We build welding cells for railway wagon works, and their bolsters are still welded by hand and turned by crane. We need a gantry welding robot: an arm hung base upward from an overhead travelling gantry, with equipment below that turns the work. Controller, welding source and fence are bought separately.

1. Volume: 30 cells a year. Build cost: at most €170,000 each.
2. Tool load: 16 kg on an ISO 9409-1-50-4-M6 flange, centre of mass up to 80 mm ahead of it and 50 mm to the side.
3. Work: steel bolsters, only tacked when loaded, up to 200 kg and 2.75 m long. Each end has a 25 mm lug with two 17.5 mm holes, 170 mm apart. The two pairs are 2,656 mm apart.
4. A seam along the whole work is welded in one pass. The work turns to present every side, half a turn in 6 s or less.
5. The arm moves along the gantry at 0.3 m/s or more.
6. Standing equipment, with the work turning in it, fits 7.2 x 5.8 m of floor and 5.8 m of height. It weighs 10 t at most and stands on M20 anchors. A crane loads the work from the front.
7. MIG welding at 350 A with 1.2 mm wire from 15 kg spools (EN ISO 544, S 300). Welding current must stay out of bearings.
8. The wire returns to a taught point within ±0.5 mm, and within ±0.6 mm after the torch has been taken off and refitted.
9. Supply for the drives: 200 V three-phase, 13 kVA.
10. If the arm can be raised, it must not drop when any one part of the lifting drive fails.
11. Two shifts a day in spatter and grinding dust. Belts and torch are changed with the arm in place.

# The design

**What the work asks of the cell**

A 2.75 m bolster needs more than 2.75 m of travel, so I give the carriage 3,780 mm between soft limits. The work is only tacked, so it must not carry the torque that turns it. The tool's centre of mass lies up to 187 mm from the bend axis (√(180² + 50²)), and that sets the wrist. Group masses below are estimates.

**Four layout choices**

| Question | Taken | Rejected | Why |
|---|---|---|---|
| Gantry | Two towers behind the work, booms reaching forward | Four towers round it | Two more towers of about 1.2 t bring 8.8 t to 11.2 t, and stand in the crane's way |
| Height | Vertical ram, 600 mm working stroke | Fixed height | With the shoulder fixed at the top, 3,025 mm, the wire gets no lower than 3,025 − 1,350 (arm) − 441 (wrist and torch) = 1,234 mm, above the work's axis at 1,210 mm |
| Elbow drive | Motor at the shoulder, with crank and rod | Motor and reducer at the elbow | Their 18.7 kg at 0.6 m add 110 N·m to the shoulder |
| Turning | A driven reducer at each end | One drive and an idle tailstock | Each frame is about 800 N·m out of balance, and the tacked work would carry the idle end's share |

**Carrying the arm in front of the beams**

Ram, arm, tool, feeder and wire weigh 245 + 300 + 16 + 5 + 22 = 588 kg, or 5.8 kN. They hang 1,265 mm ahead of the front beam, and the beams are 1,335 mm apart. This load alone pulls the rear plate up with 5.8 × 1,265 / 1,335 = 5.5 kN, against the plate's own 1.6 kN. Profile rails hold in both directions; plain rollers would not.

Two 200 x 300 x 8 mm booms sag about 0.2 mm under this load. The beams are 600 mm deep, welded from flats. With 25 kN at mid-span over 4,320 mm they also sag about 0.2 mm.

Machining a 6 m welded beam would need a long-bed machine. The cost aim decides for four separate 2.8 m beds with milled seats for rail and rack. They are levelled on jack screws, bolted and grouted.

**Raising it without letting it drop**

The pinion, of 36 mm pitch radius, sees 5.8 kN × 0.036 m = 209 N·m. A 320 N·m spring-applied brake has its own pinion on a second rack, so once applied it still holds if motor, gearbox, pinion or first rack fails. Each rack has a welded bar of its own, because a shared bar would take both racks with it. The bars stand 40 mm apart, which lets each be welded along both sides. An encoder on the brake's shaft follows the ram itself, and the controller drops the brake when it and the motor disagree; without it, a break during a move would leave the brake open. Travel and lift each have a drive unit of the same type: 8.3 N·m × 32 × 0.92 / 0.036 m = 6.8 kN. Limit switches open 5 mm past the working stroke, and buffers follow 35 mm later.

**Shoulder and elbow on one axis**

Two equal reducers face each other in the head's cheeks. One turns the lower arm, the other the crank. With the arm level:

- Shoulder: 9.81 × (23 × 0.3 + 55 × 0.6) = 390 N·m.
- Elbow: 9.81 × (12 × 0.5 + 3 × 0.78 + 16 × 0.96) = 230 N·m.

A 412 N·m reducer with the same flange would leave the shoulder almost nothing for acceleration, so the shoulder gets a 784 N·m unit, and the elbow the same type.

The parallelogram loses its lever as crank and lower arm line up. I keep the angle between them from 35° to 152°. At 152° the lever is 210 × sin 152° = 99 mm, and the rod carries 2.3 kN. This limits reach to 1,350 mm from the shoulder and 1,540 mm from the swivel axis.

| Axis | Needs | Gives, rated |
|---|---|---|
| Travel | 1,630 kg × 1 m/s² = 1.6 kN | 6.8 kN |
| Lift | 588 kg × (9.81 + 1) m/s² = 6.4 kN | 6.8 kN; 12.5 kN at peak |
| Swivel | about 100 kg·m² × 5 rad/s² = 500 N·m | 890 N·m |
| Shoulder / elbow | 390 / 230 N·m | 780 N·m each |
| Roll, bend | 16 × 9.81 × 0.187 + 1.5 = 31 N·m | 35, 34 N·m |
| Twist | 16 × 9.81 × 0.05 = 8 N·m | 16 N·m |
| Positioner, each end | 800 + 200 × 9.81 × 0.29 / 2 = 1,085 N·m | 3,100 N·m |

**A slim wrist and a torch that goes back**

Roll, bend and twist use 150 W motors and strain wave reducers. The bend and twist motors sit in the forearm and drive belts under side covers, so their weight stays off the wrist.

The cranked torch bracket puts the wire's end 341 mm ahead of the flange and within 3 mm of the twist axis. Twisting then turns the torch almost about the wire's end. Each bracket joint has one round dowel and one diamond pin, which takes up pitch error between the drilled pieces. At the clamp the play is 0.035 / 26 × 267 = ±0.36 mm at the wire.

**Turning tacked work**

The crossbars sweep a radius of √(525² + 875²) = 1,020 mm, which leaves 190 mm to the floor. The tailstock motor runs as the headstock's slave. At 45°/s, half a turn takes 4 s plus ramps.

**Pieces, materials and processes at 30 a year**

| Pieces | Material | Process | What it asks of the shape |
|---|---|---|---|
| Base | Cast iron | Sand casting, machined | Draft, a cored room for the harness |
| Head, crank | Ductile iron | Sand casting, machined | Draft; both reducer seats of the head milled in one holding |
| Lower arm, rod, elbow casing, forearm, wrist housing | A356 | Sand casting, machined | Cored rooms where hollow; pivot bores finished in line |
| Motor adapters, roll housing and flange | 6061-T6 | Turning | Round forms |
| Pivot pins, pinions | 42CrMo4 | Turning; pinions hobbed and hardened | Plain steps |
| Casing cover, harness guide | PA12 | Powder sintering | No tooling |
| Towers, beams, carriage, ram, pedestals, frames | S235 | Sawn or cut, welded | Flat plates and stock sections; ram and pedestal seats milled after welding |

In iron the lower arm would weigh about 61 kg instead of 23 and add 112 N·m at the shoulder. The crank turns about the shoulder itself, so iron costs little there.

**Bought parts**

Reducers, gearboxes, rails, racks, bearings, torch and feeder are catalogue items. Three motor sizes cover ten motors, and five of these are the same 1.3 kW type.

**Cables, wire and welding current**

- The arm's harness lies in a free turn inside the base to take the swivel's twist. It then passes through the hollow reducer, the lower arm and the hollow roll axis.
- An energy chain serves the carriage. Welding cable, sense lead and gas hose hang outside in loops.
- The spool rides on the ram's back, which keeps the conduit to about 3 m.
- An insulated brush on each faceplate returns the welding current by its own cable, past the reducers.

**Assembly and service**

1. Anchor the towers, bolt on the beams, then level and grout the beds. Fit rails with their plugs, racks, carriage and ram.
2. Build the arm on the bench: swivel, shoulder, then the upper arm complete with its wrist, then the rod. Ground spacers set the preload of the pivot bearings.
3. Bolt the arm to the ram with four M16 on two dowels, then fit feeder and torch.
4. Set both pedestals in line on jack screws and zero the encoders. Travel, lift and swivel have no sight marks and are set by measurement.

Each wrist belt lies behind a cover with eleven screws.

**Check against the brief**

The model does not yet have three changes required below before release: it lacks the faceplate insulation, a means to prevent the ram's fall after a break while it is driven, and a buffer at the shoulder's rear end.

1. Cost: not costed; the parts list has to be priced against €170,000 before release. Milled beds, stock sections, shared motors and catalogue drives serve it.
2. Flange: met, four M6 on a 50 mm circle. Tool load: met at rest, with only about 10% spare at the bend. The roll bearing carries about 200 N·m of an allowed 258, so acceleration must be limited at full payload.
3. Work: met for mass (1,085 of 3,100 N·m at each end), length (4,240 mm free between the frames' legs) and holes (M16 at 170 and 2 × 1,328 = 2,656 mm). How far the two drives may get out of step before they strain the tacks has to be worked out.
4. Turning: met, about 4.5 of 6 s for half a turn. Seam: the travel suffices, but the torch's access beside the end fixings is to be tested.
5. Speed: met, 0.35 against 0.3 m/s.
6. Floor: met, about 6.4 x 5.1 of 7.2 x 5.8 m. At the ends of travel the arm can reach past the allotted length, where people may stand. The controller must therefore have a safety-rated limit on the arm's reach, set to stop the drives early enough for the arm to come to rest inside that length; how far it runs on at full speed has to be measured before release. Height: met, 5.24 of 5.8 m at the upper buffer. Mass: met by estimate; I aimed at 8 t, and the pieces sum to 8.8 of 10 t. Anchors: the soles' 24 mm holes take M20; the pull on them isn't shown and has to be worked out. Front loading: met with the arm parked at one end.
7. Welding: torch, feeder and spool suit. Current in bearings: not met. The brushes bypass the reducers, but nothing insulates the faceplates from them, so a small share can pass through both reducers and the earth leads. Before release each faceplate must be insulated from its reducer, centring rim, screws and dowel included; whether that joint still grips at full torque has to be worked out. Torch heating is to be tested.
8. Repeatability: to be tested. Refitting adds about ±0.4 mm, so ±0.6 mm holds only if the arm itself returns within ±0.2 mm; the drives' backlash has to be summed at the wire, then tested.
9. Supply: not shown. The motors total 12.75 kW at their shafts, with losses more than 13 kVA, so this holds only if they do not all pull full load together. Before release the cycle's highest demand has to be worked out, the controller set to keep it under 13 kVA, and this tested.
10. Drop: met with the brake applied, not met while the ram is driven. The applied brake holds, 320 against 209 N·m, on a rack and bar of its own. After a break during a move the ram falls until the brake grips. If it is going down at 0.35 m/s, and encoder and brake together take an assumed 0.1 s, it falls 0.08 m and reaches 1.33 m/s. The brake then slows it at (8.9 − 5.8) kN / 588 kg = 5.3 m/s², over another 0.17 m: about 0.25 m in all. Before release it has to be worked out whether a quicker and stronger brake or a counterbalance prevents this, and the fall has to be tested.
11. Dust: bellows cover the lift rails below their guide blocks; above these, and on the travel, the rails are uncovered. There the guide blocks' metal scrapers push spatter off, and flush brass plugs close the rails' screw holes, from which it would get under the seals. The scrapers make each block 4 mm longer; at the buffers the rails still reach 19 mm past the blocks on the travel and 21 mm on the lift. Duty: the life of reducers, bearings and belts at two shifts a day has to be calculated, then tested. Belt and torch access: met.

Other trade-offs:

- The wrist housing has a 2 mm wall between a bearing seat and the twist reducer's bore; its strength under full load is still to be worked out.
- The shoulder's rear end has only a soft limit. A buffer must be added there before release.
- At full speed the swivel's stop pins, not its brake, end an overrun. Whether they stand the blow, ½ × 100 × 2.09² = 220 J, must be calculated before release.
- The first head casting needs ultrasound at its thick roots.
- The shoulder reducers' sizes must be checked against the supplier's drawing before ordering.

design.py (build123d, millimetres) builds the pieces and their assembly, and ends with product, the parts list, where each made piece names the folder of its shop programs. Its other words: bodies: what moves as one, the first standing still; joins: how the copies of a body hold; joints: a tree, each at 0 in the pose drawn; stops: copies that meet at the end of a range; loops: pins that close a linkage; couples: gears, screws, belts and cables; cables: drawn only; order: each copy with the way it comes from, and how far; show: about six seconds of the product at work; stands: false if it is held, hung or bolted down; mounted: what a wall, door or bench holds; slings: cloth or cord fast to two bodies; yearly: how many are made in a year; spec: the ratings, loads, sizes and flows of such a product; drives: what moves each axis; tools: tool points with their payload. Part 1 of 6:

FILE: design.py
"""Gantry welding robot: a six-axis parallel-link arm hung from a lifting ram on a travelling carriage, over a positioner."""
import math
from functools import cache
from typing import NamedTuple

from build123d import *


# ---------------------------------------------------------------- main sizes
MOUNT = 3105  # the arm's mounting face above the floor
DROP, OFFSET = 580, 190  # shoulder axis below the mounting face, and ahead of the swivel axis
LOWER, LEVER = 600, 210  # lower arm and rod; crank and tail lever
RISE, FORE, REACH = 110, 780, 100  # elbow to roll axis, elbow to wrist centre, wrist centre to flange
TAIL_ANGLE = 7  # tail lever against the roll axis
SWIVEL, LEAN, SLOPE, BEND, TILT = 33, 23.5, 1, 53, 44
DRAFT = 1.5
PLAY = 0.03  # a spigot is this much under its seat
SLIP = 0.02  # a hole that slides over a dowel is reamed this much over size
SLIDE = 0.01  # the play of a bearing's sliding ring
SHIM = 0.5  # nominal; the fitter chooses each shim to set its bearings
PITCH = {3: 0.5, 4: 0.7, 5: 0.8, 6: 1, 8: 1.25, 10: 1.5, 12: 1.75, 16: 2, 20: 2.5}

WHITE, GREY, CREAM, RED, ORANGE, DARK = (f"{c} paint" for c in ("#dcdcdc", "#85878a", "#f0ead8", "#cf2a1f", "#ee6424", "#2b2b2d"))
STEEL, STRONG_STEEL, IRON, ALLOY, CAST_ALLOY = "mild steel S235", "structural steel S355", "ductile iron", "aluminium 6061-T6", "aluminium A356"

# ---------------------------------------------------------------- modelling helpers
UP, DOWN = (Align.CENTER, Align.CENTER, Align.MIN), (Align.CENTER, Align.CENTER, Align.MAX)
X, Y, Z = Vector(1, 0, 0), Vector(0, 1, 0), Vector(0, 0, 1)
CUT, CENTRE = Mode.SUBTRACT, [(0, 0)]
PIECES = {}


def made(name, material, finish, threads=(), **more):
    """Enters a piece that the shop makes in the parts list."""
    PIECES[name] = {"folder": name.lower().replace(" ", "_"), "material": material, "finish": finish, **thread_list(threads), **more}
    return cache


def bought(name, sold_as, grams, finish="bright steel", material="steel", threads=(), **more):
    """Enters a bought piece in the parts list."""
    PIECES[name] = {"bought": sold_as, "grams": grams, "finish": finish, "material": material, **thread_list(threads), **more}
    return cache


def thread_list(table):
    found = [{"male": row.kind == "stud", "d": row.d, "pitch": row.pitch, "from": list(p.position), "to": list((p * Pos(0, 0, -row.depth)).position)}
             for row in table if row.kind in ("tap", "tap through", "stud") for p in row.places]
    return {"threads": found} if found else {}


def sin(a):
    return math.sin(math.radians(a))


def cos(a):
    return math.cos(math.radians(a))


def tan(a):
    return math.tan(math.radians(a))


def on(origin, z=Z, x=None):
    """A place whose z axis points along z."""
    z = Vector(z).normalized()
    x = Vector(x) if x is not None else Y if abs(z.X) > 0.99 else X
    return Location(Plane(origin, x_dir=x - z * x.dot(z), z_dir=z))


def point(place, *xyz):
    return (place * Pos(*xyz)).position


def way(place, v=Z):
    return point(place, *v) - place.position


def side(y):
    """The sketch plane across the joint axes at y; its coordinates are x and z."""
    return Plane.XZ.offset(-y)


def tight(d):
    """An N7 seat for a bearing of that outside diameter."""
    return d - 0.03


def snug(d):
    """A light press for a thin bearing ring of that outside diameter, whose other ring slides."""
    return d - 0.012


def wide(d):
    """A milled seat, too large for the boring head, for a spigot of that diameter."""
    return d + 0.12


def journal(d):
    """A k5 seat for a small bearing of that bore."""
    return d + 0.005


def circle_of(d, count, start=0):
    return [(d / 2 * cos(start + 360 * k / count), d / 2 * sin(start + 360 * k / count)) for k in range(count)]


def corners(x, y):
    return [(i * x, j * y) for i in (-1, 1) for j in (-1, 1)]


class Holes(NamedTuple):
    """Equal holes; each place is a mouth, its z axis out of the metal. kind: through, blind, flat, ream, dowel (blind, reamed), tap, tap through or stud."""
    places: list
    d: float
    depth: float
    kind: str
    pitch: float

    @property
    def run_out(self):
        """Room for the drill's point."""
        return 0.3 * self.d + 0.5


def holes(face, spots, d, depth, kind="through", pitch=0):
    return Holes([face * Pos(*s) for s in spots], d, depth, kind, pitch or PITCH.get(d, 0))


def zero_mark(at, outward):
    """One of two sight holes that stand in line at a joint's mastering pose."""
    return holes(on(at, outward), CENTRE, 4, 5, "blind")


def grease_way(places, wall):
    """Ways through a wall, tapped M6 for a nipple or a vent plug."""
    return [Holes(places, 5, wall, "through", 0), Holes(places, 6, 8, "tap", PITCH[6])]


def drill(table):
    """Cuts a table of holes in the part being built."""
    for row in table:
        with Locations(*row.places):
            Cylinder(row.d / 2, row.depth + row.run_out * (row.kind == "dowel"), align=DOWN, mode=Mode.ADD if row.kind == "stud" else CUT)
            if row.kind == "tap":
                Cylinder(round(row.d - row.pitch + 0.01, 1) / 2, row.depth + 3.6 * row.pitch, align=DOWN, mode=CUT)


def rod(d, start, end, mode=Mode.ADD):
    """A round from start to end (points, or heights on the z axis) in the part being built."""
    a, b = (Vector(0, 0, p) if isinstance(p, (int, float)) else Vector(p) for p in (start, end))
    with Locations(on(a, b - a)):
        Cylinder(d / 2, (b - a).length, align=UP, mode=mode)


def block(xs, ys, zs, mode=Mode.ADD):
    """A block between limits in the part being built."""
    with Locations(tuple(sum(v) / 2 for v in (xs, ys, zs))):
        Box(*(abs(v[1] - v[0]) for v in (xs, ys, zs)), mode=mode)


def boss(d, x, z, y0, y1, mode=Mode.ADD):
    """A drafted round along y that is d across at y1."""
    with Locations(on((x, y0, z), Y * (y1 - y0))):
        Cone(d / 2 + abs(y1 - y0) * tan(DRAFT), d / 2, abs(y1 - y0), align=UP, mode=mode)


def outline(points, radius=0):
    """A polygon with rounded corners; a third number in a point is that corner's own radius."""
    area = sum(a[0] * b[1] - b[0] * a[1] for a, b in zip(points, points[1:] + points[:1]))
    with BuildSketch() as shape:
        Polygon(*[p[:2] for p in (points if area > 0 else points[::-1])], align=None)
        for p in points:
            if r := p[2] if len(p) > 2 else radius:
                fillet(shape.vertices().sort_by_distance((*p[:2], 0))[0], r)
    return shape.sketch


def drafted(shape, y0, y1, draft=DRAFT):
    """A side outline drawn from y0 to y1, narrowing by the draft."""
    return extrude(side(y0) * shape, abs(y1 - y0), dir=Y * math.copysign(1, y1 - y0), taper=draft, mode=Mode.PRIVATE)


def even(rows, count):
    """Rows at even steps along curves that pass through the given ones without overshoot."""
    rates = [[(v - u) / (b[0] - a[0]) for u, v in zip(a, b)] for a, b in zip(rows, rows[1:])]
    slopes = [rates[0], *([2 * p * q / (p + q) if p * q > 0 else 0 for p, q in zip(a, b)] for a, b in zip(rates, rates[1:])), rates[-1]]
    for i in range(count):
        x = rows[0][0] + (rows[-1][0] - rows[0][0]) * i / (count - 1)
        k = max(j for j in range(len(rows) - 1) if rows[j][0] <= x)
        h = rows[k + 1][0] - rows[k][0]
        t = (x - rows[k][0]) / h
        yield [(1 + 2 * t) * (1 - t) ** 2 * a + t * (1 - t) ** 2 * h * p + t * t * (3 - 2 * t) * b + t * t * (t - 1) * h * q
               for a, b, p, q in zip(rows[k], rows[k + 1], slopes[k], slopes[k + 1])]


def sculpt(rows, wall=0, count=14):
    """A smooth link along x through rows (x, bottom, top, half width, corner radius), drafted from y = 0; with wall, its room."""
    with BuildPart() as link:
        for x, z0, z1, half, r in even(rows, count):
            z0, z1, half, lean = z0 + wall, z1 - wall, half - wall, half * tan(2)
            with BuildSketch(Plane.YZ.offset(x)) as cut:
                Polygon((0, z0), (half, z0 + lean), (half, z1 - lean), (0, z1), (-half, z1 - lean), (-half, z0 + lean), align=None)
                fillet([v for v in cut.vertices() if abs(v.X) > 1], max(r - wall, 5))
        loft()
    return link.part


class Turned(NamedTuple):
    """A stepped round along z from start: rows of (diameter, end) outside and inside, with lead-in chamfers."""
    start: float
    outer: tuple
    inner: tuple = ()
    lead: float = 0.5

    def contour(self, inside=False):
        rows, sign, points = self.inner if inside else self.outer, -1 if inside else 1, []
        radii = [1e4 * inside, *(d / 2 for d, _ in rows), 1e4 * inside]
        for k, (d, z1) in enumerate(rows):
            r, z0 = d / 2, rows[k - 1][1] if k else self.start
            c0, c1 = (max(0, min(self.lead, sign * (r - other) / 2, (z1 - z0) / 4)) for other in (radii[k], radii[k + 2]))
            points += ([(r - sign * c0, z0)] if c0 else []) + [(r, z0 + c0), (r, z1 - c1)] + ([(r - sign * c1, z1)] if c1 else [])
        return points


def turned(size, table=()):
    with BuildPart() as piece:
        with BuildSketch(Plane.XZ):
            Polygon(*size.contour(), *(size.contour(True) or [(0, size.start), (0, size.outer[-1][1])])[::-1], align=None)
        revolve(axis=Axis.Z)
        drill(table)
    return piece.part


class Bar(NamedTuple):
    """A sawn length along z from 0: a flat bar, or with wall a hollow section; mitres lean its ends across w."""
    w: float
    h: float
    length: float
    wall: float = 0
    mitres: tuple = (0, 0)


def sawn(size, table=()):
    with BuildPart() as piece:
        with BuildSketch(Plane.XY.offset(-size.w)):
            if size.wall:
                RectangleRounded(size.w, size.h, 2 * size.wall)
                RectangleRounded(size.w - 2 * size.wall, size.h - 2 * size.wall, size.wall, mode=CUT)
            else:
                Rectangle(size.w, size.h)
        extrude(amount=size.length + 2 * size.w)
        for z, mitre, keep in zip((0, size.length), size.mitres, (Keep.TOP, Keep.BOTTOM)):
            split(bisect_by=Plane((0, 0, z), z_dir=(-sin(mitre), 0, cos(mitre))), keep=keep)
        drill(table)
    return piece.part


def plate(shape, thickness, table=(), windows=()):
    with BuildPart() as piece:
        extrude(shape, thickness, dir=Z)
        for window in windows:
            extrude(window, thickness, dir=Z, mode=CUT)
        drill(table)
    return piece.part


def panel(x0, x1, y0, y1, radius=0):
    return outline([(x0, y0), (x1, y0), (x1, y1), (x0, y1)], radius)


class Angle(NamedTuple):
    """Sheet with one square bend along y: one leg along +x, the other along +z, outsides on the axes."""
    foot: float
    leg: float
    width: float
    thickness: float
    radius: float


def bent(size, table=()):
    t = size.thickness
    with BuildPart() as piece:
        extrude(side(0) * outline([(0, 0, size.radius + t), (size.foot, 0), (size.foot, t), (t, t, size.radius), (t, size.leg), (0, size.leg)]),
                size.width / 2, both=True)
        drill(table)
    return piece.part


class Gear(NamedTuple):
    module: float
    teeth: int
    start: float
    end: float

    @property
    def radius(self):
        return self.module * self.teeth / 2

    @property
    def backlash(self):
        return 0.05 * self.module

    def half_tooth(self, r):
        """Half a 20 degree involute tooth's angle at radius r, in degrees."""
        a = math.acos(min(1, self.radius * cos(20) / r))
        return math.degrees((math.pi * self.module / 2 - self.backlash) / (2 * self.radius) + tan(20) - math.radians(20) - math.tan(a) + a)


def cut_teeth(gear):
    """Cuts the gaps of a spur gear in the part being built; a tooth stands on +x."""
    root, tip = gear.radius - 1.25 * gear.module, gear.radius + 1.1 * gear.module
    low = max(root, gear.radius * cos(20))
    flank = [Vector(r, 0).rotate(Axis.Z, 180 / gear.teeth - gear.half_tooth(r)) for r in (low + (tip - low) * k / 4 for k in range(5))]
    foot = flank[0] * (root / low)
    with BuildSketch(Plane.XY.offset(gear.start)) as gap:
        with BuildLine():
            Spline(*flank)
            if low > root:
                Line(foot, flank[0])
            Line(flank[-1], (tip + 1, 0))
            mirror(about=Plane.XZ)
            ThreePointArc(foot, (root, 0), (foot.X, -foot.Y))
        make_face()
        fillet([v for v in gap.vertices() if abs(v.X - foot.X) < 1e-4], min(0.48 * gear.module, 0.9 * (low - root)) or 0.3 * gear.module)
    tool = extrude(gap.sketch, gear.end - gear.start, dir=Z, mode=Mode.PRIVATE)
    add([tool.rotate(Axis.Z, 360 * (k + 0.5) / gear.teeth) for k in range(gear.teeth)], mode=CUT)


# ---------------------------------------------------------------- standard parts
# Socket screws are class 12.9 and hexagon bolts 10.9. All go in with thread locker, and the fixed joints of gear rooms with flange sealant.
WASHERS = {4: (4.3, 9, 0.8), 8: (8.4, 16, 1.6), 12: (13, 24, 2.5), 16: (17, 30, 3)}  # ISO 7089: bore, outside, thickness
CAP_HEAD = {3: (5.5, 2.5), 4: (7, 3), 5: (8.5, 4), 6: (10, 5), 8: (13, 6), 10: (16, 8), 12: (18, 10), 16: (24, 14), 20: (30, 17)}
KEYS = {8: (3, 1.2), 9: (3, 1.2), 22: (6, 2.5), 32: (10, 3), 35: (10, 3)}  # DIN 6885: width, height over the shaft; 8 mm shafts take the next size up, as on servo motors
KEY, WRIST_KEY = (40, 10, 8), (10, 3, 3)  # DIN 6885 A: length, width, height


def hexagon(across, z0, z1, mode=Mode.ADD):
    with BuildSketch(Plane.XY.offset(z0)) as shape:
        RegularPolygon(across / 2, 6, major_radius=False)
    extrude(shape.sketch, z1 - z0, mode=mode)


def keyway(bore, z0, z1):
    width, height = KEYS[bore]
    block((0, bore / 2 + height + 0.3), (-width / 2, width / 2), (z0, z1), CUT)


def hub_taps(outside, bore, z, d):
    """Two set screws at right angles, clear of the keyway on +x: the key carries the torque, and they draw the hub tight on its shaft."""
    return Holes([Rot(0, 0, a) * on((outside / 2, 0, z), X) for a in (180, 270)], d, (outside - bore) / 2 + 0.6, "tap through", PITCH[d])


def key_seat(shaft, z):
    """The middle of the floor of a wrist key's seat."""
    return on((shaft / 2 + KEYS[shaft][1] - WRIST_KEY[2], 0, z), X, Z)


def parallel_key(size):
    with BuildPart() as key:
        with BuildSketch():
            SlotOverall(*size[:2])
        extrude(amount=size[2])
    return key.part


@bought("Wrist key", "parallel key DIN6885 A 3 x 3 x 10, steel C45", 0.7)
def make_wrist_key():
    return parallel_key(WRIST_KEY)


def make_cap_screw(d, length):
    head, key = CAP_HEAD[d]
    with BuildPart() as screw:
        rod(d, -length, 0)
        rod(head, 0, d)
        chamfer(screw.edges().sort_by(Axis.Z)[-1], d / 10)
        hexagon(key, 0.45 * d, d, CUT)
    return screw.part


def make_button_screw(d, length):
    with BuildPart() as screw:
        rod(d, -length, 0)
        rod(1.9 * d, 0, 0.55 * d)
        fillet(screw.edges().sort_by(Axis.Z)[-1], 0.48 * d)
        hexagon(2.5, 0.2 * d, 0.55 * d, CUT)
    return screw.part


def make_hexagon_bolt(d, length):
    with BuildPart() as bolt:
        rod(d, -length, 0)
        hexagon(1.5 * d, 0, 0.625 * d)
    return bolt.part


def make_set_screw(d, length):
    with BuildPart() as screw:
        rod(d, -length, 0)
        chamfer(screw.edges().sort_by(Axis.Z)[0], d / 6)
        hexagon(d / 2, -0.4 * length, 0, CUT)
    return screw.part


def flat_ring(bore, outside, thickness, table=()):
    with BuildPart() as ring:
        rod(outside, 0, thickness)
        rod(bore, 0, thickness, CUT)
        drill(table)
    return ring.part


def make_washer(d):
    return flat_ring(*WASHERS[d])


PIECES["Lock nut"] = {"bought": "ISO7040 M12"}


def make_lock_nut():
    with BuildPart() as nut:
        hexagon(18, 0, 10.8)
        rod(16.5, 10.8, 14.4)
        rod(12, 0, 14.4, CUT)
    return nut.part


def make_dowel(d, length):
    return turned(Turned(0, ((d, length),)))


DIAMOND_SHANK, DIAMOND_COLLAR, DIAMOND_HEAD = (4.02, 8), (6, 1.8), (3.97, 6)  # diameter and length; the shank is r6, for an H7 hole
DIAMOND_RIDGES = 3.4  # the head's width across its ridges


@bought("Diamond pin", "hardened diamond locating pin, press-fit shank 4 r6 x 8, collar 6 x 1.8, head 3.97 x 6 with 1.2 mm lands", 1.6)
def make_diamond_pin():
    """Its collar stands on z = 0. Four flats relieve the head, whose lands face along x, square to the line from its round partner."""
    (d, high), (collar, foot), half = DIAMOND_HEAD, DIAMOND_COLLAR, DIAMOND_RIDGES / 2
    with BuildPart() as pin:
        add(turned(Turned(-DIAMOND_SHANK[1], ((DIAMOND_SHANK[0], 0), (collar, foot), (d, foot + high)))))
        with BuildSketch(Plane.XY.offset(foot)):
            Circle(d)
            Polygon((half / tan(30), 0), (0, half), (-half / tan(30), 0), (0, -half), align=None, mode=CUT)
        extrude(amount=high, mode=CUT)
    return pin.part


NIPPLE_STUD = holes(Pos(), CENTRE, 6, 5.5, "stud")


@bought("Grease nipple", "straight conical-head lubricating nipple M6 x 1", 3, "zinc steel", threads=[NIPPLE_STUD])
def make_grease_nipple():
    with BuildPart() as nipple:
        drill([NIPPLE_STUD])
        hexagon(7, 0, 3)
        add(turned(Turned(3, ((4.5, 6), (6.5, 10)), (), 1)))
        rod(1.5, -5.5, 9, CUT)
    return nipple.part


LUG_PALM, LUG_END = 2, (20.5, 0, 3.5)


@bought("Earth lug", "bare ring terminal 10 mm2, M6", 3.6, "tin", "copper, tinned")
def make_earth_lug():
    with BuildPart() as lug:
        extrude(outline([(-5.5, -5.5, 5), (5, -5.5), (13, -2.5), (13, 2.5), (5, 5.5), (-5.5, 5.5, 5)]), LUG_PALM)
        rod(6.8, (11.5, 0, LUG_END[2]), LUG_END)
        rod(6.4, 0, LUG_PALM, CUT)
    return lug.part


GLAND_STUD = holes(Pos(), CENTRE, 25, 8, "stud", 1.5)


@bought("Cable gland", "brass cable gland M25 x 1.5, cable 10 to 17 mm, IP68", 73, "nickel-plated", "brass", [GLAND_STUD])
def make_cable_gland():
    with BuildPart() as gland:
        drill([GLAND_STUD])
        rod(25.2, 0, 27)
        for z0, z1 in ((0, 6.5), (10, 22)):
            hexagon(29, z0, z1)
        rod(16, -8, 27, CUT)
    return gland.part


def lip_seal(shaft, outside, width, wall=2):
    r, big, lip = shaft / 2, outside / 2, shaft / 2 + 1.5 * wall
    with BuildPart() as seal:
        with BuildSketch(Plane.XZ):
            Polygon(((r + lip) / 2, 0), (big, 0), (big, width), (big - wall, width), (big - wall, wall), (lip, wall), (lip, width - wall / 2), (r, width - wall / 2), (r, width - wall), align=None)
        revolve(axis=Axis.Z)
    return seal.part


@bought("Input seal", "rotary shaft seal 35 x 52 x 7, type A, nbr", 15, "black rubber", "rubber NBR")
def make_input_seal():
    return lip_seal(35, 52, 7)


@bought("Swivel seal", "rotary shaft seal 50 x 72 x 8, type A, nbr", 30, "black rubber", "rubber NBR")
def make_swivel_seal():
    return lip_seal(50, 72, 8)


@bought("Roll seal", "slim rotary lip seal for a 26 mm shaft, 34 outside, 4 wide, nbr", 3, "black rubber", "rubber NBR")
def make_roll_seal():
    return lip_seal(26, 34, 4, 1)


BEND_SEAL, TWIST_SEAL = (8, 22, 7), (10, 22, 7)  # they keep the wrist's grease from the belts


@bought("Bend seal", "rotary shaft seal 8 x 22 x 7, type A, nbr", 4, "black rubber", "rubber NBR")
def make_bend_seal():
    return lip_seal(*BEND_SEAL, 1.5)


@bought("Twist seal", "rotary shaft seal 10 x 22 x 7, type A, nbr", 4, "black rubber", "rubber NBR")
def make_twist_seal():
    return lip_seal(*TWIST_SEAL, 1.5)


PIECES["Motor O-ring"] = {"bought": "ORING 110x2"}


def make_motor_o_ring():
    with BuildPart() as ring:
        Torus(56, 1)
    return ring.part


TAIL_STUD, TAIL_LENGTH = holes(Pos(), CENTRE, 10, 8, "stud", 1), 25


@bought("Hose tail", "hose barb fitting M10x1, hose 6 mm, straight, brass", 13.8, "brass", "brass", [TAIL_STUD])
def make_hose_tail():
    with BuildPart() as tail:
        drill([TAIL_STUD])
        hexagon(14, 0, 5)
        rod(6, 5, 9)
        with Locations(*[(0, 0, z) for z in range(9, TAIL_LENGTH, 4)]):
            Cone(3.5, 2.9, 4, align=UP)
        rod(4, -TAIL_STUD.depth, TAIL_LENGTH, CUT)
    return tail.part


P_CLIP_LEGS, P_CLIP_WAY = 2, (-17.5, 0, 12.8)


@bought("Harness clip", "rubber-lined steel clip for a 19 mm bundle, band 15 wide, M6", 16, "zinc steel")
def make_harness_clip():
    x, _, z = P_CLIP_WAY
    with BuildPart() as clip:
        add(plate(outline([(x, -7.5), (7.5, -7.5, 6), (7.5, 7.5, 6), (x, 7.5)]), P_CLIP_LEGS, [holes(Pos(0, 0, P_CLIP_LEGS), CENTRE, 6.4, P_CLIP_LEGS)]))
        for across, mode in ((24.6, Mode.ADD), (19, CUT)):
            rod(across, (x, -8.5, z), (x, 8.5, z), mode)
    return clip.part


class Taper(NamedTuple):
    """A taper roller bearing; the cup's back lies on z = 0. width, cup and inner are T, C and B of ISO 355."""
    bore: float
    outside: float
    width: float
    cup: float
    inner: float
    roller: float
    count: int
    angle: float
    apex: float
    cone: float
    circlip: tuple  # thickness, and its groove's diameter and width: DIN 472


ELBOW_BEARING = Taper(30, 55, 17, 13, 17, 5.9, 19, 16, -76.8, 87.4, (2, 58, 2.15))  # 32006
ROD_BEARING = Taper(20, 47, 15.25, 12, 14, 6.3, 14, 13.1, -77.8, 86.6, (1.75, 49.5, 1.85))  # 30204


def taper_cup(b):
    with BuildPart() as cup:
        rod(b.outside, 0, b.cup)
        chamfer(cup.edges().sort_by(Axis.Z)[0], 1)
        Cone(0.04 - b.apex * tan(b.angle), 0.04 + (b.cup - b.apex) * tan(b.angle), b.cup, align=UP, mode=CUT)
    return cup.part


def taper_cone(b):
    front, long, low, high = b.width - b.inner, 0.64 * b.width, 0.13 * b.width, 0.83 * b.width
    r0, r1 = ((z - b.apex) * tan(b.angle - 4) + 0.3 for z in (low, high))
    with BuildPart() as cone:
        with BuildSketch(Plane.XZ):
            Polygon((b.bore / 2, front), (r0 + 0.6, front), (r0 + 0.6, low), (r0, low), (r1, high), (r1 + 1.8, high), (r1 + 1.8, b.width), (b.bore / 2, b.width), align=None)
        revolve(axis=Axis.Z)
        with Locations(*[Rot(0, 0, 360 * k / b.count) * Pos(0, 0, b.apex) * Rot(0, b.angle - 2, 0) * Pos(0, 0, b.cone) for k in range(b.count)]):
            Cone((b.cone - long / 2) * tan(2), (b.cone + long / 2) * tan(2), long)
    return cone.part


SEAL_RING = 0.3


def seal_ring(b):
    """A steel disc that is clamped on the cone's back; its rim leaves a narrow gap at the cup's face."""
    with BuildPart() as ring:
        rod(b.outside - 1.6, b.cup - b.width + 0.35, SEAL_RING)
        rod(b.outside - 1.6 - 2 * SEAL_RING, -b.width, 0, CUT)
        rod(b.bore, 0, SEAL_RING, CUT)
    return ring.part


@bought("Elbow shield", "sheet steel grease retaining ring for a 32006", 6, "zinc steel")
def make_elbow_shield():
    return seal_ring(ELBOW_BEARING)


@bought("Rod shield", "sheet steel grease retaining ring for a 30204", 4, "zinc steel")
def make_rod_shield():
    return seal_ring(ROD_BEARING)


def circlip(b):
    """It lies behind the cup, and has no lugs that could touch the cage."""
    thickness, groove, _ = b.circlip
    with BuildPart() as ring:
        with BuildSketch():
            Circle(groove / 2)
            Circle(groove / 2 - 4.5, mode=CUT)
            Rectangle(10, groove, align=(Align.CENTER, Align.MIN), mode=CUT)
        extrude(amount=-thickness)
    return ring.part


@bought("Elbow circlip", "bore circlip without lugs 55 x 2, groove 58 x 2.15", 11, "blackened steel", "spring steel", flexible=True)
def make_elbow_circlip():
    return circlip(ELBOW_BEARING)


@bought("Rod circlip", "bore circlip without lugs 47 x 1.75, groove 49.5 x 1.85", 8, "blackened steel", "spring steel", flexible=True)
def make_rod_circlip():
    return circlip(ROD_BEARING)


@bought("Elbow shim", "shim ring 40 x 50 x 0.5, steel, DIN 988", 2.8)
def make_elbow_shim():
    return flat_ring(40, 50, SHIM)


@bought("Rod shim", "shim ring 30 x 42 x 0.5, steel, DIN 988", 2.7)
def make_rod_shim():
    return flat_ring(30, 42, SHIM)


@bought("Elbow bearing cup", "taper roller bearing 32006, 30 x 55 x 17", 55)
def make_elbow_bearing_cup():
    return taper_cup(ELBOW_BEARING)


@bought("Elbow bearing cone", "taper roller bearing 32006, 30 x 55 x 17", 115)
def make_elbow_bearing_cone():
    return taper_cone(ELBOW_BEARING)


@bought("Rod bearing cup", "taper roller bearing 30204, 20 x 47 x 15.25", 48)
def make_rod_bearing_cup():
    return taper_cup(ROD_BEARING)


@bought("Rod bearing cone", "taper roller bearing 30204, 20 x 47 x 15.25", 76)
def make_rod_bearing_cone():
    return taper_cone(ROD_BEARING)


# ---------------------------------------------------------------- servo motors: flange on z = 0, shaft along +z, socket on +x
class Servo(NamedTuple):
    sold_as: str
    square: float
    length: float
    flange: float
    spigot: float
    spigot_height: float
    circle: float
    screws: int
    hole: float
    shaft: float
    shaft_length: float

    @property
    def spots(self):
        return circle_of(self.circle, self.screws, 45)

    @property
    def socket(self):
        return 0.49 * self.square + 0.2 * self.square, 0, -0.7 * self.length


MAIN_MOTOR = Servo("AC servo motor 200 V 1.3 kW, 8.3 N m, 3000 rpm, with lip seal, 24 V brake and absolute encoder", 130, 205, 12, 110, 6, 145, 4, 9, 22, 40)
WRIST_MOTOR = Servo("AC servo motor 200 V 150 W, 0.48 N m, 6000 rpm, with keyed shaft, lip seal, 24 V brake and absolute encoder", 40, 120, 5, 30, 2.5, 46, 2, 4.3, 8, 22)
TABLE_MOTOR = Servo("AC servo motor 200 V 2.9 kW, 18.6 N m, 3000 rpm, with 24 V brake and absolute encoder", 180, 330, 18, 114.3, 3, 200, 4, 13.5, 35, 79)


def rotor_steps(m, gap):
    """Encoder disc, brake disc, magnet core and journals, with gap round them."""
    d, s, n = m.shaft + 0.06 * bool(gap), m.square, m.length
    return Turned(-0.94 * n - gap, ((0.4 * s + 2 * gap, -0.92 * n + gap), (d, -0.72 * n - gap), (0.62 * s + 2 * gap, -0.69 * n + gap),
                                    (d, -0.55 * n - gap), (0.5 * s + 2 * gap, -0.14 * n + gap), (d, m.shaft_length)), (), 0 if gap else 0.4)


def servo_case(m):
    with BuildPart() as case:
        with BuildSketch():
            RectangleRounded(m.square, m.square, m.square / 10)
        extrude(amount=-m.flange)
        for across, z0, z1 in ((0.94, 0, 1), (0.97, 0.12, 0.58), (0.97, 0.6, 0.8), (0.97, 0.82, 0.98)):  # frame, stator, brake, encoder
            with BuildSketch(Plane.XY.offset(-z0 * m.length)):
                RegularPolygon(across * m.square / 2, 8, major_radius=False, rotation=22.5)
            extrude(amount=(z0 - z1) * m.length)
        rod(m.spigot - PLAY, 0, m.spigot_height)
        x, _, z = m.socket
        block((0, 0.56 * m.square), (-0.16 * m.square, 0.16 * m.square), (z - 0.16 * m.square, z + 0.16 * m.square))
        rod(0.26 * m.square, (0, 0, z), (x, 0, z))  # keyed socket for power, brake and encoder
        if m is MAIN_MOTOR:
            extrude(Pos(0, 0, -200) * panel(-85, -60, -80, 10, 4), 30)  # the encoder's terminal box
        add(turned(rotor_steps(m, 0.4)), mode=CUT)
        drill([holes(Pos(), m.spots, m.hole, m.flange)])
    return case.part


def servo_rotor(m):
    with BuildPart() as rotor:
        add(turned(rotor_steps(m, 0)))
        width, height = KEYS[m.shaft]
        block((0, m.shaft / 2 + height), (-width / 2, width / 2), (m.spigot_height + 4, m.shaft_length - 2))
        drill([SHAFT_END] * (m is MAIN_MOTOR))
    return rotor.part


SHAFT_END = holes(Pos(0, 0, MAIN_MOTOR.shaft_length), CENTRE, 6, 16, "tap")


@bought("Main motor", MAIN_MOTOR.sold_as, 7200, "#46545f paint")
def make_main_motor():
    return servo_case(MAIN_MOTOR)


@bought("Main rotor", MAIN_MOTOR.sold_as, 2200, threads=[SHAFT_END])
def make_main_rotor():
    return servo_rotor(MAIN_MOTOR)


@bought("Wrist motor", WRIST_MOTOR.sold_as, 720, DARK)
def make_wrist_motor():
    return servo_case(WRIST_MOTOR)


@bought("Wrist rotor", WRIST_MOTOR.sold_as, 160)
def make_wrist_rotor():
    return servo_rotor(WRIST_MOTOR)


@bought("Positioner motor", TABLE_MOTOR.sold_as, 15000, "black paint")
def make_positioner_motor():
    return servo_case(TABLE_MOTOR)


@bought("Positioner rotor", TABLE_MOTOR.sold_as, 5500)
def make_positioner_rotor():
    return servo_rotor(TABLE_MOTOR)


# ---------------------------------------------------------------- cycloidal reducers: output face on z = 0, motor toward +z
class Cycloidal(NamedTuple):
    sold_as: str
    flange: float
    body: float
    output: float
    length: float
    seat: float
    back: float
    case_spots: list
    case_hole: float
    output_spots: list


# The head's rings take a 190 flange. In that frame only the compact series (size RV-80N, 9.3 kg) gives 784 N m; the shorter RV-40E gives 412 and will not do
ARM_REDUCER = Cycloidal("compact-series cycloidal reducer, size 80N, with angular-contact main bearings and lip seal, 129 to 1, 784 N m", 190, 160, 140, 74, 24, 48, circle_of(175, 12), 9, circle_of(96, 8, 22.5))
SWIVEL_REDUCER = Cycloidal("hollow cycloidal reducer with main bearings, lip seal and centre gear, 36 to 1, 980 N m", 250, 210, 186, 70, 25, 50, circle_of(231, 10, 18), 11, circle_of(140, 8))
TABLE_REDUCER = Cycloidal("cycloidal reducer with angular-contact main bearings, sealed, with input shaft, 129 to 1, 3136 N m", 325, 284, 245, 125, 45, 85, circle_of(304, 8), 13.5, circle_of(180, 6))
ARM_CARRIER_HOLES = [holes(Pos(0, 0, ARM_REDUCER.length), ARM_REDUCER.output_spots, d, depth) for d, depth in ((13.5, ARM_REDUCER.length), (20, 23))]
SWIVEL_CARRIER_TAPS = holes(Rot(180, 0, 0), SWIVEL_REDUCER.output_spots, 12, 22, "tap")
TABLE_CARRIER_TAPS = holes(Rot(180, 0, 0), TABLE_REDUCER.output_spots, 16, 28, "tap")
TABLE_DOWEL = circle_of(180, 1, 30)
CENTRE_GEAR = Gear(2, 100, 76, 94)
# A single disc pack carries the near end of the long input shaft and lets it lean by a degree toward its self-aligning bearing
TABLE_INPUT, COUPLING_HUB, COUPLING_D, COUPLING_ZS = 35, 66, 94, (132, 175, 185, 228)
COUPLING_TAPS = holes(on((COUPLING_HUB / 2, 0, 0), X), [(0, COUPLING_ZS[0] + 14), (0, COUPLING_ZS[3] - 14)], 8, 16, "tap through")


def cycloidal_case(c):
    with BuildPart() as case:
        add(turned(Turned(5, ((c.body - PLAY, c.seat), (c.flange, c.back), (c.body - PLAY, c.length)), ((c.output + 0.05, c.length),))))
        with Locations(*[(x, y, c.length / 2) for x, y in circle_of(c.output + 1, 36)]):  # pin ring
            Cylinder(c.output / 50, 0.26 * c.length)
        drill([holes(Pos(0, 0, c.back), c.case_spots, c.case_hole, c.back - c.seat)])
    return case.part


def cycloidal_carrier(c, bore, table):
    """Both carrier flanges with the two discs between them."""
    d, n = c.output - PLAY, c.length
    steps = ((d, 0.35 * n), (0.88 * d, 0.37 * n), (0.96 * d, 0.49 * n), (0.88 * d, 0.51 * n), (0.96 * d, 0.63 * n), (0.88 * d, 0.65 * n), (d, n))
    return turned(Turned(0, steps, bore), table)


@bought("Arm reducer case", ARM_REDUCER.sold_as, 3600, "grey steel")
def make_arm_reducer_case():
    return cycloidal_case(ARM_REDUCER)


@bought("Arm reducer carrier", ARM_REDUCER.sold_as, 5500)
def make_arm_reducer_carrier():
    return cycloidal_carrier(ARM_REDUCER, ((21, 49), (38, ARM_REDUCER.length)), ARM_CARRIER_HOLES)


@bought("Arm reducer input gear", ARM_REDUCER.sold_as, 210)
def make_arm_reducer_input_gear():
    with BuildPart() as gear:
        add(turned(Turned(34, ((20, 51), (35, 93)), ((6.6, 61), (MAIN_MOTOR.shaft + 0.02, 93)))))
        keyway(MAIN_MOTOR.shaft, 61, 93)
    return gear.part


@bought("Swivel reducer case", SWIVEL_REDUCER.sold_as, 6500, "grey steel")
def make_swivel_reducer_case():
    return cycloidal_case(SWIVEL_REDUCER)


@bought("Swivel reducer carrier", SWIVEL_REDUCER.sold_as, 10500, threads=[SWIVEL_CARRIER_TAPS])
def make_swivel_reducer_carrier():
    return cycloidal_carrier(SWIVEL_REDUCER, ((70.06, 29.95), (84.1, 40.05), (70.06, SWIVEL_REDUCER.length)), [SWIVEL_CARRIER_TAPS])


@bought("Swivel reducer centre gear", SWIVEL_REDUCER.sold_as, 3300)
def make_swivel_reducer_centre_gear():
    g = CENTRE_GEAR
    with BuildPart() as gear:
        add(turned(Turned(10, ((70, 30), (84, 40), (70, SWIVEL_REDUCER.length + 1), (192, g.start), (2 * (g.radius + g.module), g.end)), ((56, g.start + 8), (170, g.end)), 0)))
        cut_teeth(g)
    return gear.part


@bought("Positioner reducer case", TABLE_REDUCER.sold_as, 17000, "grey steel")
def make_positioner_reducer_case():
    return cycloidal_case(TABLE_REDUCER)


@bought("Positioner reducer carrier", TABLE_REDUCER.sold_as, 26000, threads=[TABLE_CARRIER_TAPS])
def make_positioner_reducer_carrier():
    return cycloidal_carrier(TABLE_REDUCER, ((60.06, TABLE_REDUCER.length),), [TABLE_CARRIER_TAPS, holes(Rot(180, 0, 0), TABLE_DOWEL, 10 + SLIP, 14, "dowel")])


@bought("Positioner reducer input", TABLE_REDUCER.sold_as, 1800)
def make_positioner_reducer_input():
    (width, height), (start, end) = KEYS[TABLE_INPUT], COUPLING_ZS[:2]
    with BuildPart() as shaft:
        add(turned(Turned(60, ((60, start), (TABLE_INPUT - SLIDE, end)))))
        block((0, TABLE_INPUT / 2 + height), (-width / 2, width / 2), (start + 3, end - 3))
    return shaft.part


@bought("Input coupling", "single-disc servo coupling, 180 N m, 1 degree, keyed bores of 35", 2300, "blackened steel", threads=[COUPLING_TAPS])
def make_input_coupling():
    start, near, far, end = COUPLING_ZS
    steps = ((COUPLING_HUB, near - 10), (COUPLING_D, near), (COUPLING_D - 8, far), (COUPLING_D, far + 10), (COUPLING_HUB, end))
    with BuildPart() as coupling:
        add(turned(Turned(start, steps, ((TABLE_INPUT, near), (30, far), (TABLE_INPUT, end))), [COUPLING_TAPS]))
        keyway(TABLE_INPUT, start, near)
        keyway(TABLE_INPUT, far, end)
    return coupling.part


# ---------------------------------------------------------------- strain wave reducers
class WaveUnit(NamedTuple):
    """A closed unit with a crossed roller bearing: flange seat on z = 0, output up."""
    sold_as: str
    flange: float
    thick: float
    spots: list
    hole: float
    body: float
    depth: float
    face: float
    output: float
    output_spots: list
    screw: int
    shaft: float
    bore: float
    end: float
    end_z: float
    end_spots: list

    @property
    def output_taps(self):
        return holes(Pos(0, 0, self.face), self.output_spots, self.screw, 2 * self.screw, "tap")

    @property
    def input_taps(self):
        return holes(on((0, 0, self.end_z), -Z), self.end_spots, 3, 5.6, "tap through")


ROLL_UNIT = WaveUnit("hollow-shaft strain wave reducer with sealed crossed roller bearing and open input side, size 25, ratio 50, 39 N m", 115, 9, circle_of(102, 12), 4.5, 90, 27.5, 21, 76, circle_of(57, 12), 4, 35, 29, 42, -33.5, circle_of(35.5, 6))
TWIST_UNIT = WaveUnit("sealed hollow-shaft strain wave reducer with crossed roller bearing, size 17, ratio 50, 16 N m", 84, 7, circle_of(74, 12), 3.5, 64, 28.5, 20, 54, circle_of(40, 6), 3, 24, 19, 32, -35.5, circle_of(25.5, 3))


def wave_housing(u):
    size = Turned(-u.depth, ((u.body - PLAY, 0), (u.flange, u.thick), (u.body, u.face - 3)), ((u.shaft + 0.06, 4 - u.depth), (u.output + 0.05, u.face - 3)))
    return turned(size, [holes(Pos(0, 0, u.thick), u.spots, u.hole, u.thick)])


def wave_output(u):
    """The bearing's inner ring with the flexspline cup under it."""
    size = Turned(6 - u.depth, ((u.output - 1, 16 - u.depth), (u.output - 3, 4), (u.output - PLAY, u.face)), ((u.output - 5, 4), (u.shaft + 0.06, u.face)), 0.3)
    return turned(size, [u.output_taps])


def wave_input(u):
    steps = ((u.end - PLAY, -u.depth - 0.3), (u.shaft, 7 - u.depth), (u.output - 5.2, 15 - u.depth), (u.shaft, u.face - 0.5))
    return turned(Turned(u.end_z, steps, ((u.bore, u.face - 0.5),), 0.3), [u.input_taps])


@bought("Roll reducer housing", ROLL_UNIT.sold_as, 1428, "grey steel")
def make_roll_reducer_housing():
    return wave_housing(ROLL_UNIT)


@bought("Roll reducer output", ROLL_UNIT.sold_as, 420, threads=[ROLL_UNIT.output_taps])
def make_roll_reducer_output():
    return wave_output(ROLL_UNIT)


@bought("Roll reducer input", ROLL_UNIT.sold_as, 200, threads=[ROLL_UNIT.input_taps])
def make_roll_reducer_input():
    return wave_input(ROLL_UNIT)


@bought("Twist reducer housing", TWIST_UNIT.sold_as, 650, "grey steel")
def make_twist_reducer_housing():
    return wave_housing(TWIST_UNIT)


@bought("Twist reducer output", TWIST_UNIT.sold_as, 220, threads=[TWIST_UNIT.output_taps])
def make_twist_reducer_output():
    return wave_output(TWIST_UNIT)


@bought("Twist reducer input", TWIST_UNIT.sold_as, 120, threads=[TWIST_UNIT.input_taps])
def make_twist_reducer_input():
    return wave_input(TWIST_UNIT)


BEND_SET = "strain wave reducer, cup component set 20, 80 to 1, 34 N m"  # the circular spline seats on z = 0
SPLINE_D, SPLINE_WIDTH, CUP_DEPTH, CUP_BOSS = 70, 7.5, 21.3, 4.3
SPLINE_SPOTS, CUP_SPOTS = circle_of(62, 12), circle_of(24, 8)
GENERATOR_BORE, GENERATOR_HUB = 9, (20.9, 12.2)
GENERATOR_TAP = hub_taps(GENERATOR_HUB[0], GENERATOR_BORE, 9.85, 3)


@bought("Circular spline", BEND_SET, 130, "grey steel")
def make_circular_spline():
    return turned(Turned(0, ((SPLINE_D - PLAY, SPLINE_WIDTH),), ((50.9, SPLINE_WIDTH),)), [holes(Pos(0, 0, SPLINE_WIDTH), SPLINE_SPOTS, 3.5, SPLINE_WIDTH)])


@bought("Flexspline", BEND_SET, 56)
def make_flexspline():
    low = -CUP_DEPTH
    with BuildPart() as cup:
        with BuildSketch(Plane.XZ):
            Polygon((8, low), (16, low), (16, low + 0.6), (23, low + 0.6), (24.9, low + 2.5), (24.9, -0.6), (25.2, 0), (25.2, SPLINE_WIDTH), (24.3, SPLINE_WIDTH),
                    (24.3, low + 2.8), (22.7, low + 1.2), (16, low + 1.2), (16, low + CUP_BOSS), (8, low + CUP_BOSS), align=None)
        revolve(axis=Axis.Z)
        drill([holes(Pos(0, 0, low + CUP_BOSS), CUP_SPOTS, 3.5, CUP_BOSS)])
    return cup.part


FRICTION_SHIM = 0.15  # with it, the cup's eight M3 screws hold 180 N m


@bought("Friction shim", "diamond-coated steel friction foil for a size 20 cup, friction 0.5", 0.6, "grey steel")
def make_friction_shim():
    return flat_ring(16.1, 32, FRICTION_SHIM, [holes(Pos(0, 0, FRICTION_SHIM), CUP_SPOTS, 3.5, FRICTION_SHIM)])


@bought("Wave generator", BEND_SET, 84, threads=[GENERATOR_TAP])
def make_wave_generator():
    with BuildPart() as plug:
        add(turned(Turned(0, ((48.3, 7.2), GENERATOR_HUB), ((GENERATOR_BORE, GENERATOR_HUB[1]),), 0.3), [GENERATOR_TAP]))
        keyway(GENERATOR_BORE, 0, GENERATOR_HUB[1])
    return plug.part


MITRE, MITRE_FACE, MITRE_BACK, MITRE_HUB, MITRE_BORE = Gear(1, 24, 0, 0), 5, 23, 16, 8  # the cone's apex is the origin, the hub on +z
MITRE_TAP = hub_taps(MITRE_HUB, MITRE_BORE, 18, 4)


@bought("Bevel gear", "hardened mitre gear, module 1, 24 teeth, bore 8 with a 3 mm keyway", 22, "blackened steel", threads=[MITRE_TAP])
def make_bevel_gear():
    cone = MITRE.radius / sin(45)
    spur = Gear(MITRE.module, MITRE.teeth / cos(45), 0, 0)
    flank = [(tan(45 + math.degrees(math.atan(h / cone))), spur.half_tooth(cone + h) / cos(45) - 0.15) for h in (-1.25, -0.6, 0, 0.5, 1)]
    rim = [(r, 360 * k / MITRE.teeth + s * a) for k in range(MITRE.teeth) for s in (-1, 1) for r, a in flank[::-s]]
    heel, toe = MITRE.radius, (cone - MITRE_FACE) * sin(45)
    with BuildPart() as gear:
        for z in (7, 14):
            with BuildSketch(Plane.XY.offset(z)):
                Polygon(*[(z * r * cos(a), z * r * sin(a)) for r, a in rim], align=None)
        loft(ruled=True)
        with BuildSketch(Plane.XZ):
            Polygon((0, toe + 1), (toe - 1, toe + 1), (toe + 1, toe - 1), (heel + 1, heel - 1), (heel - 1.5, heel + 1.5), (0, heel + 1.5), align=None)
        revolve(axis=Axis.Z, mode=Mode.INTERSECT)
        rod(MITRE_HUB, heel, MITRE_BACK - 1)
        rod(10.5, heel, MITRE_BACK)
        rod(MITRE_BORE, 0, MITRE_BACK, CUT)
        keyway(MITRE_BORE, 0, MITRE_BACK)
        drill([MITRE_TAP])
    return gear.part


# ---------------------------------------------------------------- toothed belts
class BeltDrive(NamedTuple):
    pitch: float
    width: float
    teeth: tuple
    length: float
    hub: float  # length of the pulleys' hubs
    rim: float  # thickness of their flanges
    bore: float
    screw: int
    hubs: tuple  # their diameters; 0 for a pulley without a hub, whose set screws go in between its flanges

    def radius(self, k):
        """Over the teeth of the driving (0) or driven (1) pulley."""
        return self.teeth[k] * self.pitch / (2 * math.pi) - {3: 0.38, 8: 0.69}[self.pitch]

    @property
    def centres(self):
        free = self.length - self.pitch * sum(self.teeth) / 2
        return free / 2 - (self.radius(1) - self.radius(0)) ** 2 / free

    @property
    def middle(self):
        return self.hub + self.rim + self.width / 2 + 0.65

    def tap(self, k):
        outside, z = (self.hubs[k], self.hub / 2) if self.hubs[k] else (2 * self.radius(k), self.middle)
        taps = hub_taps(outside, self.bore, z, self.screw)
        return taps if self.pitch == 3 else taps._replace(places=[on((outside / 2, 0, z), X)])  # a large pulley has one, on its key


BEND_BELT = BeltDrive(3, 9, (24, 32), 420, 7.5, 1.2, 8, 4, (18, 0))
TWIST_BELT = BEND_BELT._replace(length=633)
TABLE_BELT = BeltDrive(8, 30, (28, 56), 1248, 16, 2, 35, 8, (60, 60))


def pulley(b, k):
    r, top = b.radius(k), 2 * b.middle - b.hub
    with BuildPart() as wheel:
        with BuildSketch(Plane.XY.offset(b.hub)):
            Circle(r)
            with PolarLocations(r - 0.1 * b.pitch, b.teeth[k]):
                Circle(0.32 * b.pitch, mode=CUT)
        extrude(amount=top - b.hub)
        if b.hubs[k]:
            rod(b.hubs[k], 0, b.hub)
        for z in (b.hub, top - b.rim):
            rod(round(2 * r + 1.3 * b.pitch), z, z + b.rim)
        rod(b.bore, 0, top, CUT)
        keyway(b.bore, 0, top)
        drill([b.tap(k)])
    return wheel.part

def belt(b):
    """From the driving pulley at the origin along +x; the teeth that lie in the pulleys are left off."""
    lean = math.degrees(math.asin((b.radius(1) - b.radius(0)) / b.centres))
    with BuildPart() as loop:
        for extra, mode in ((0.4 * b.pitch, Mode.ADD), (0.01, CUT)):
            r0, r1 = b.radius(0) + extra, b.radius(1) + extra
            p, q = (-r0 * sin(lean), r0 * cos(lean)), (b.centres - r1 * sin(lean), r1 * cos(lean))
            with BuildSketch():
                with BuildLine():
                    Line(p, q)
                    ThreePointArc(q, (b.centres + r1, 0), (q[0], -q[1]))
                    Line((q[0], -q[1]), (p[0], -p[1]))
                    ThreePointArc((p[0], -p[1]), (-r0, 0), p)
                make_face()
            extrude(amount=b.width / 2, both=True, mode=mode)
        with Locations(*[(x, s * (p[1] + (x - p[0]) * tan(lean)), 0) for s in (-1, 1) for x in range(3 * b.pitch, int(b.centres) - 3 * b.pitch, b.pitch)]):
            Box(0.55 * b.pitch, 0.7 * b.pitch, b.width)
    return loop.part


@bought("Motor pulley", "timing pulley HTD 3M, 24 teeth, 9 mm belt, bore 8 with a 3 mm keyway", 14, "aluminium", "aluminium", [BEND_BELT.tap(0)])
def make_motor_pulley():
    return pulley(BEND_BELT, 0)


@bought("Wrist pulley", "timing pulley HTD 3M, 32 teeth, 9 mm belt, no hub, bore 8 with a 3 mm keyway", 22, "aluminium", "aluminium", [BEND_BELT.tap(1)])
def make_wrist_pulley():
    return pulley(BEND_BELT, 1)


@bought("Positioner motor pulley", "timing pulley HTD 8M, 28 teeth, 30 mm belt, bore 35", 950, "blackened steel", threads=[TABLE_BELT.tap(0)])
def make_positioner_motor_pulley():
    return pulley(TABLE_BELT, 0)


@bought("Positioner pulley", "timing pulley HTD 8M, 56 teeth, 30 mm belt, bore 35", 3800, "blackened steel", threads=[TABLE_BELT.tap(1)])
def make_positioner_pulley():
    return pulley(TABLE_BELT, 1)


@bought("Bend belt", "timing belt round-tooth 3 mm, 9 wide, endless, 420 long, 140 teeth", 8, "black rubber", "rubber", flexible=True)
def make_bend_belt():
    return belt(BEND_BELT)


@bought("Twist belt", "timing belt round-tooth 3 mm, 9 wide, endless, 633 long, 211 teeth", 12, "black rubber", "rubber", flexible=True)
def make_twist_belt():
    return belt(TWIST_BELT)


@bought("Positioner belt", "timing belt round-tooth 8 mm, 30 wide, endless, 1248 long, 156 teeth", 210, "black rubber", "rubber", flexible=True)
def make_positioner_belt():
    return belt(TABLE_BELT)


# ---------------------------------------------------------------- base: mounting face on z = 0, z toward the arm
FOOT, FOOT_THICK, DRUM, DRUM_HEIGHT, DRUM_ROOM = (408, 420), 25, 402, 160, 370
FOOT_SPOTS, FOOT_DOWELS, SPOT_FACE = corners(170, 170), [(190, -135), (-190, 135)], 2
DECK = (70, 90)  # the swivel reducer stands on the deck
PORT_FACE, PORT, PORT_Z, PORT_HALF = 214, (136, 104), 82, 92  # the connector opening on +x
PORT_PLACE = on((PORT_FACE, 0, PORT_Z), X)
PORT_SPOTS = corners(78, 45)
TUBE_SEAT, DECK_VENTS, HARNESS_CLAMP, HARNESS_SPOTS = 53, circle_of(280, 4, 45), 12, [(0, -45), (0, 45)]
CABLE_TUBE = Turned(DECK[0], ((TUBE_SEAT + 0.08, DECK[1]), (50, 217)), ((42, 217),), 1)
# The harness is held where it comes in, and lies free in a full turn under the deck: it takes the swivel's twist over a metre
LOOP_R, LOOP_Z, LOOP_START, LOOP_CLEAT_R = 160, 28, 60, 135
LOOP_CLEAT = Rot(0, 0, LOOP_START) * on((LOOP_CLEAT_R, 0, DECK[0] + 4), -Z)
LOOP_CLEAT_HIGH, LOOP_CLEAT_SPOTS = 68, [(-29, 0), (29, 0)]
# A dowel in the head opens an overrun switch at 170.5 degrees either way; at 172 the padded pin in the head meets the pin in the base
STOP_PIN, STOP_SLEEVE = Turned(-28, ((25.03, 0), (30, 7), (20.5, 33)), (), 1), Turned(7, ((28, 33),), ((20, 33),), 1)
STOP_CIRCLE, STOP_ANGLE, STOP_BOSS, TRIP_CIRCLE = 334, 20, 120, 278
BASE_STOP = holes(Pos(0, 0, STOP_BOSS), circle_of(STOP_CIRCLE, 1, 180 - STOP_ANGLE), 25, 30, "dowel")
UNDER_DECK = on((0, 0, DECK[0] + 4), -Z)
OVERRUN_TAPS = holes(UNDER_DECK, [circle_of(TRIP_CIRCLE, 1, 180 - STOP_ANGLE + a)[0] for a in (-7, 7)], 8, 14, "tap through", 1)
BASE_EARTH = holes(UNDER_DECK * Pos(125, 5) * Rot(0, 0, -90), CENTRE, 6, 14, "tap through")
FOOT_EARTH = holes(on((130, FOOT_THICK / 2 * tan(DRAFT) - FOOT[1] / 2, FOOT_THICK / 2), (0, -cos(DRAFT), sin(DRAFT)), Z), CENTRE, 6, 13, "tap")
BASE_HOLES = [holes(Pos(0, 0, FOOT_THICK), FOOT_SPOTS, 17.5, FOOT_THICK), holes(Pos(0, 0, FOOT_THICK + 12), FOOT_SPOTS, 34, 12 + SPOT_FACE, "flat"),
              holes(on((0, 0, DECK[0]), -Z), SWIVEL_REDUCER.output_spots, 13.5, DECK[1] - DECK[0]), holes(PORT_PLACE, PORT_SPOTS, 5, 11, "tap"),
              holes(Pos(0, 0, DECK[1] - 2), DECK_VENTS, 7, 14), holes(LOOP_CLEAT, LOOP_CLEAT_SPOTS, 6, 14, "tap through"), BASE_STOP, OVERRUN_TAPS, BASE_EARTH, FOOT_EARTH]
BASE_DOWELS = holes(Rot(180, 0, 0), [(x, -y) for x, y in FOOT_DOWELS], 10 + SLIP, FOOT_THICK, "ream")


@cache
def base_skin():
    with BuildPart() as base:
        extrude(panel(-FOOT[0] / 2, FOOT[0] / 2, -FOOT[1] / 2, FOOT[1] / 2, 30), FOOT_THICK, taper=DRAFT)
        Cone(DRUM / 2, DRUM / 2 - DRUM_HEIGHT * tan(1.2), DRUM_HEIGHT, align=UP)
        with BuildSketch(Plane.XY.offset(FOOT_THICK)):  # the drum flares toward the four feet
            RectangleRounded(DRUM - 6, DRUM - 6, 130)
        extrude(amount=58, taper=22)
        extrude(panel(120, PORT_FACE + 8, -PORT_HALF, PORT_HALF, 6), 148, taper=DRAFT)  # connector box
    return base.part


@cache
def base_room():
    with BuildPart() as room:
        rod(DRUM_ROOM, -20, DECK[0] + 4)
        rod(DRUM_ROOM, DECK[1] - 2, DRUM_HEIGHT + 20)
        fillet(room.edges().filter_by(GeomType.CIRCLE), 8)
        rod(170, DECK[0], DECK[1], CUT)
        rod(SWIVEL_REDUCER.body - 4, DECK[0] + 4, DECK[1] + 3, CUT)
        extrude(Rot(0, 0, 180 - STOP_ANGLE) * Pos(STOP_CIRCLE / 2, 0, STOP_BOSS) * panel(-20, 30, -28, 28, 12), DECK[1] - 6 - STOP_BOSS, mode=CUT)
        extrude(PORT_PLACE * Pos(0, 0, -60) * panel(-PORT[0] / 2, PORT[0] / 2, -PORT[1] / 2, PORT[1] / 2, 8), 70)
        block((PORT_FACE, PORT_FACE + 20), (-PORT_HALF - 10, PORT_HALF + 10), (-3, 152))
    return room.part


@made("Base", "cast iron", GREY)
def make_base():
    with BuildPart() as base:
        add(base_skin())
        add(base_room(), mode=CUT)
        rod(wide(SWIVEL_REDUCER.output), DECK[1], DECK[1] + 4, CUT)
        rod(TUBE_SEAT, 0, DECK[1], CUT)
        drill([*BASE_HOLES, BASE_DOWELS])
    return base.part


@made("Cable tube", "steel C45", "bright steel")
def make_cable_tube():
    return turned(CABLE_TUBE)


@made("Stop pin", "alloy steel 42CrMo4", "bright steel")
def make_stop_pin():
    return turned(STOP_PIN)


@bought("Stop sleeve", "urethane bush 20 x 28 x 26, 95 Shore A", 9, "#b8862f plastic", "TPU")
def make_stop_sleeve():
    return turned(STOP_SLEEVE)


OVERRUN_STUD, OVERRUN_TAIL = holes(Pos(), CENTRE, 8, 24.5, "stud", 1), 16


@bought("Overrun switch", "inductive proximity switch M8 x 1, flush, 2 mm range, 24 V 0.2 A, normally closed, with its nut", 18, "nickel-plated", "brass", [OVERRUN_STUD])
def make_overrun_switch():
    with BuildPart() as switch:
        drill([OVERRUN_STUD])
        hexagon(13, 0, 4)
        rod(7.5, 4, OVERRUN_TAIL)
    return switch.part


MOTOR_LANE, ARM_LANE, SIGNAL_LANE, EARTH_LANE = (9.5, 0), (-11, 0), (-2, 15), (-2, -15)  # where the bundles lie in the harness
HARNESS_WAYS = ((MOTOR_LANE, 22.4), (ARM_LANE, 19), (SIGNAL_LANE, 6), (EARTH_LANE, 6))
HARNESS_HOLES = holes(Pos(0, 0, HARNESS_CLAMP), HARNESS_SPOTS, 5.5, HARNESS_CLAMP)
LOOP_CLEAT_HOLES = holes(Pos(0, 0, LOOP_CLEAT_HIGH), LOOP_CLEAT_SPOTS, 6.6, LOOP_CLEAT_HIGH)


@bought("Harness clamp", "split cable clamp with ways for bundles of 22, 19 and 6 mm", 65, "black plastic", "PA6")
def make_harness_clamp():
    bores = [holes(Rot(180, 0, 0), CENTRE, TUBE_SEAT + 1, 3), *(holes(Rot(180, 0, 90), [at], d, HARNESS_CLAMP) for at, d in HARNESS_WAYS)]
    return plate(panel(-32, 32, -54, 54, 12), HARNESS_CLAMP, [HARNESS_HOLES, *bores])


@bought("Harness cleat", "standing split cable clamp with steel screw sleeves and ways for bundles of 22, 19 and 6 mm", 110, "black plastic", "PA6")
def make_harness_cleat():
    ways = [holes(on((0, -10, LOOP_CLEAT.position.Z - LOOP_Z), -Y), [at], d, 20) for at, d in HARNESS_WAYS]
    return plate(panel(-37, 37, -10, 10, 3), LOOP_CLEAT_HIGH, [LOOP_CLEAT_HOLES, *ways])


PORT_PLATE = 4
SOCKET_SPOTS, SOCKET_SCREWS = [(-37, -22), (37, -22)], corners(24.6, 24.6)  # signal and power; MIL-DTL-5015 box sockets, shell 36
SOCKET_SQUARE, SOCKET_FLANGE, SOCKET = 63.5, 4, Turned(-14, ((52.4, 0), (57.2, 14), (62.7, 38), (50, 56), (32, 68)), (), 1)
BOARD, BOARD_AT, BOARD_PLUG, STANDOFF = (96, 40, 1.6), 30, -34, 8
BOARD_SPOTS, CELL_SPOTS = corners(43, 15), [(-20, 9), (-20, -9)]
CELL_PEGS = [(x + 26 + s * 23.25, y - s * 6) for x, y in CELL_SPOTS for s in (-1, 1)]  # of the holders for AA cells
PORT_PLATE_HOLES = [holes(Pos(0, 0, PORT_PLATE), PORT_SPOTS, 5.5, PORT_PLATE), holes(Pos(0, 0, PORT_PLATE), SOCKET_SPOTS, 53.5, PORT_PLATE),
                    holes(Pos(0, 0, PORT_PLATE), [(x + u, y + v) for x, y in SOCKET_SPOTS for u, v in SOCKET_SCREWS], 4, PORT_PLATE, "tap through"),
                    holes(Pos(0, BOARD_AT, PORT_PLATE), BOARD_SPOTS, 3, PORT_PLATE, "tap through")]
STANDOFF_THREADS = [holes(Pos(), CENTRE, 3, 6, "stud"), holes(Pos(0, 0, STANDOFF), CENTRE, 3, 6, "tap through")]


@made("Connector plate", STEEL, GREY)
def make_connector_plate():
    return plate(panel(5 - PORT_HALF, PORT_HALF - 5, -63, 63, 6), PORT_PLATE, PORT_PLATE_HOLES)


def connector():
    half = SOCKET_SQUARE / 2
    with BuildPart() as pair:
        add(plate(panel(-half, half, -half, half, 5), SOCKET_FLANGE, [holes(Pos(0, 0, SOCKET_FLANGE), SOCKET_SCREWS, 4.4, SOCKET_FLANGE)]))
        add(turned(SOCKET))
    return pair.part


@bought("Base connector", "keyed circular connector, shell 36, 48 pins, 500 V 13 A, flange socket with plug", 380, "#4d5143 paint", "aluminium")
def make_base_connector():
    return connector()


@bought("Signal connector", "keyed circular connector, shell 36, 52 pins, key turned to W, 500 V 13 A, flange socket with plug", 380, "#4d5143 paint", "aluminium")
def make_signal_connector():
    return connector()
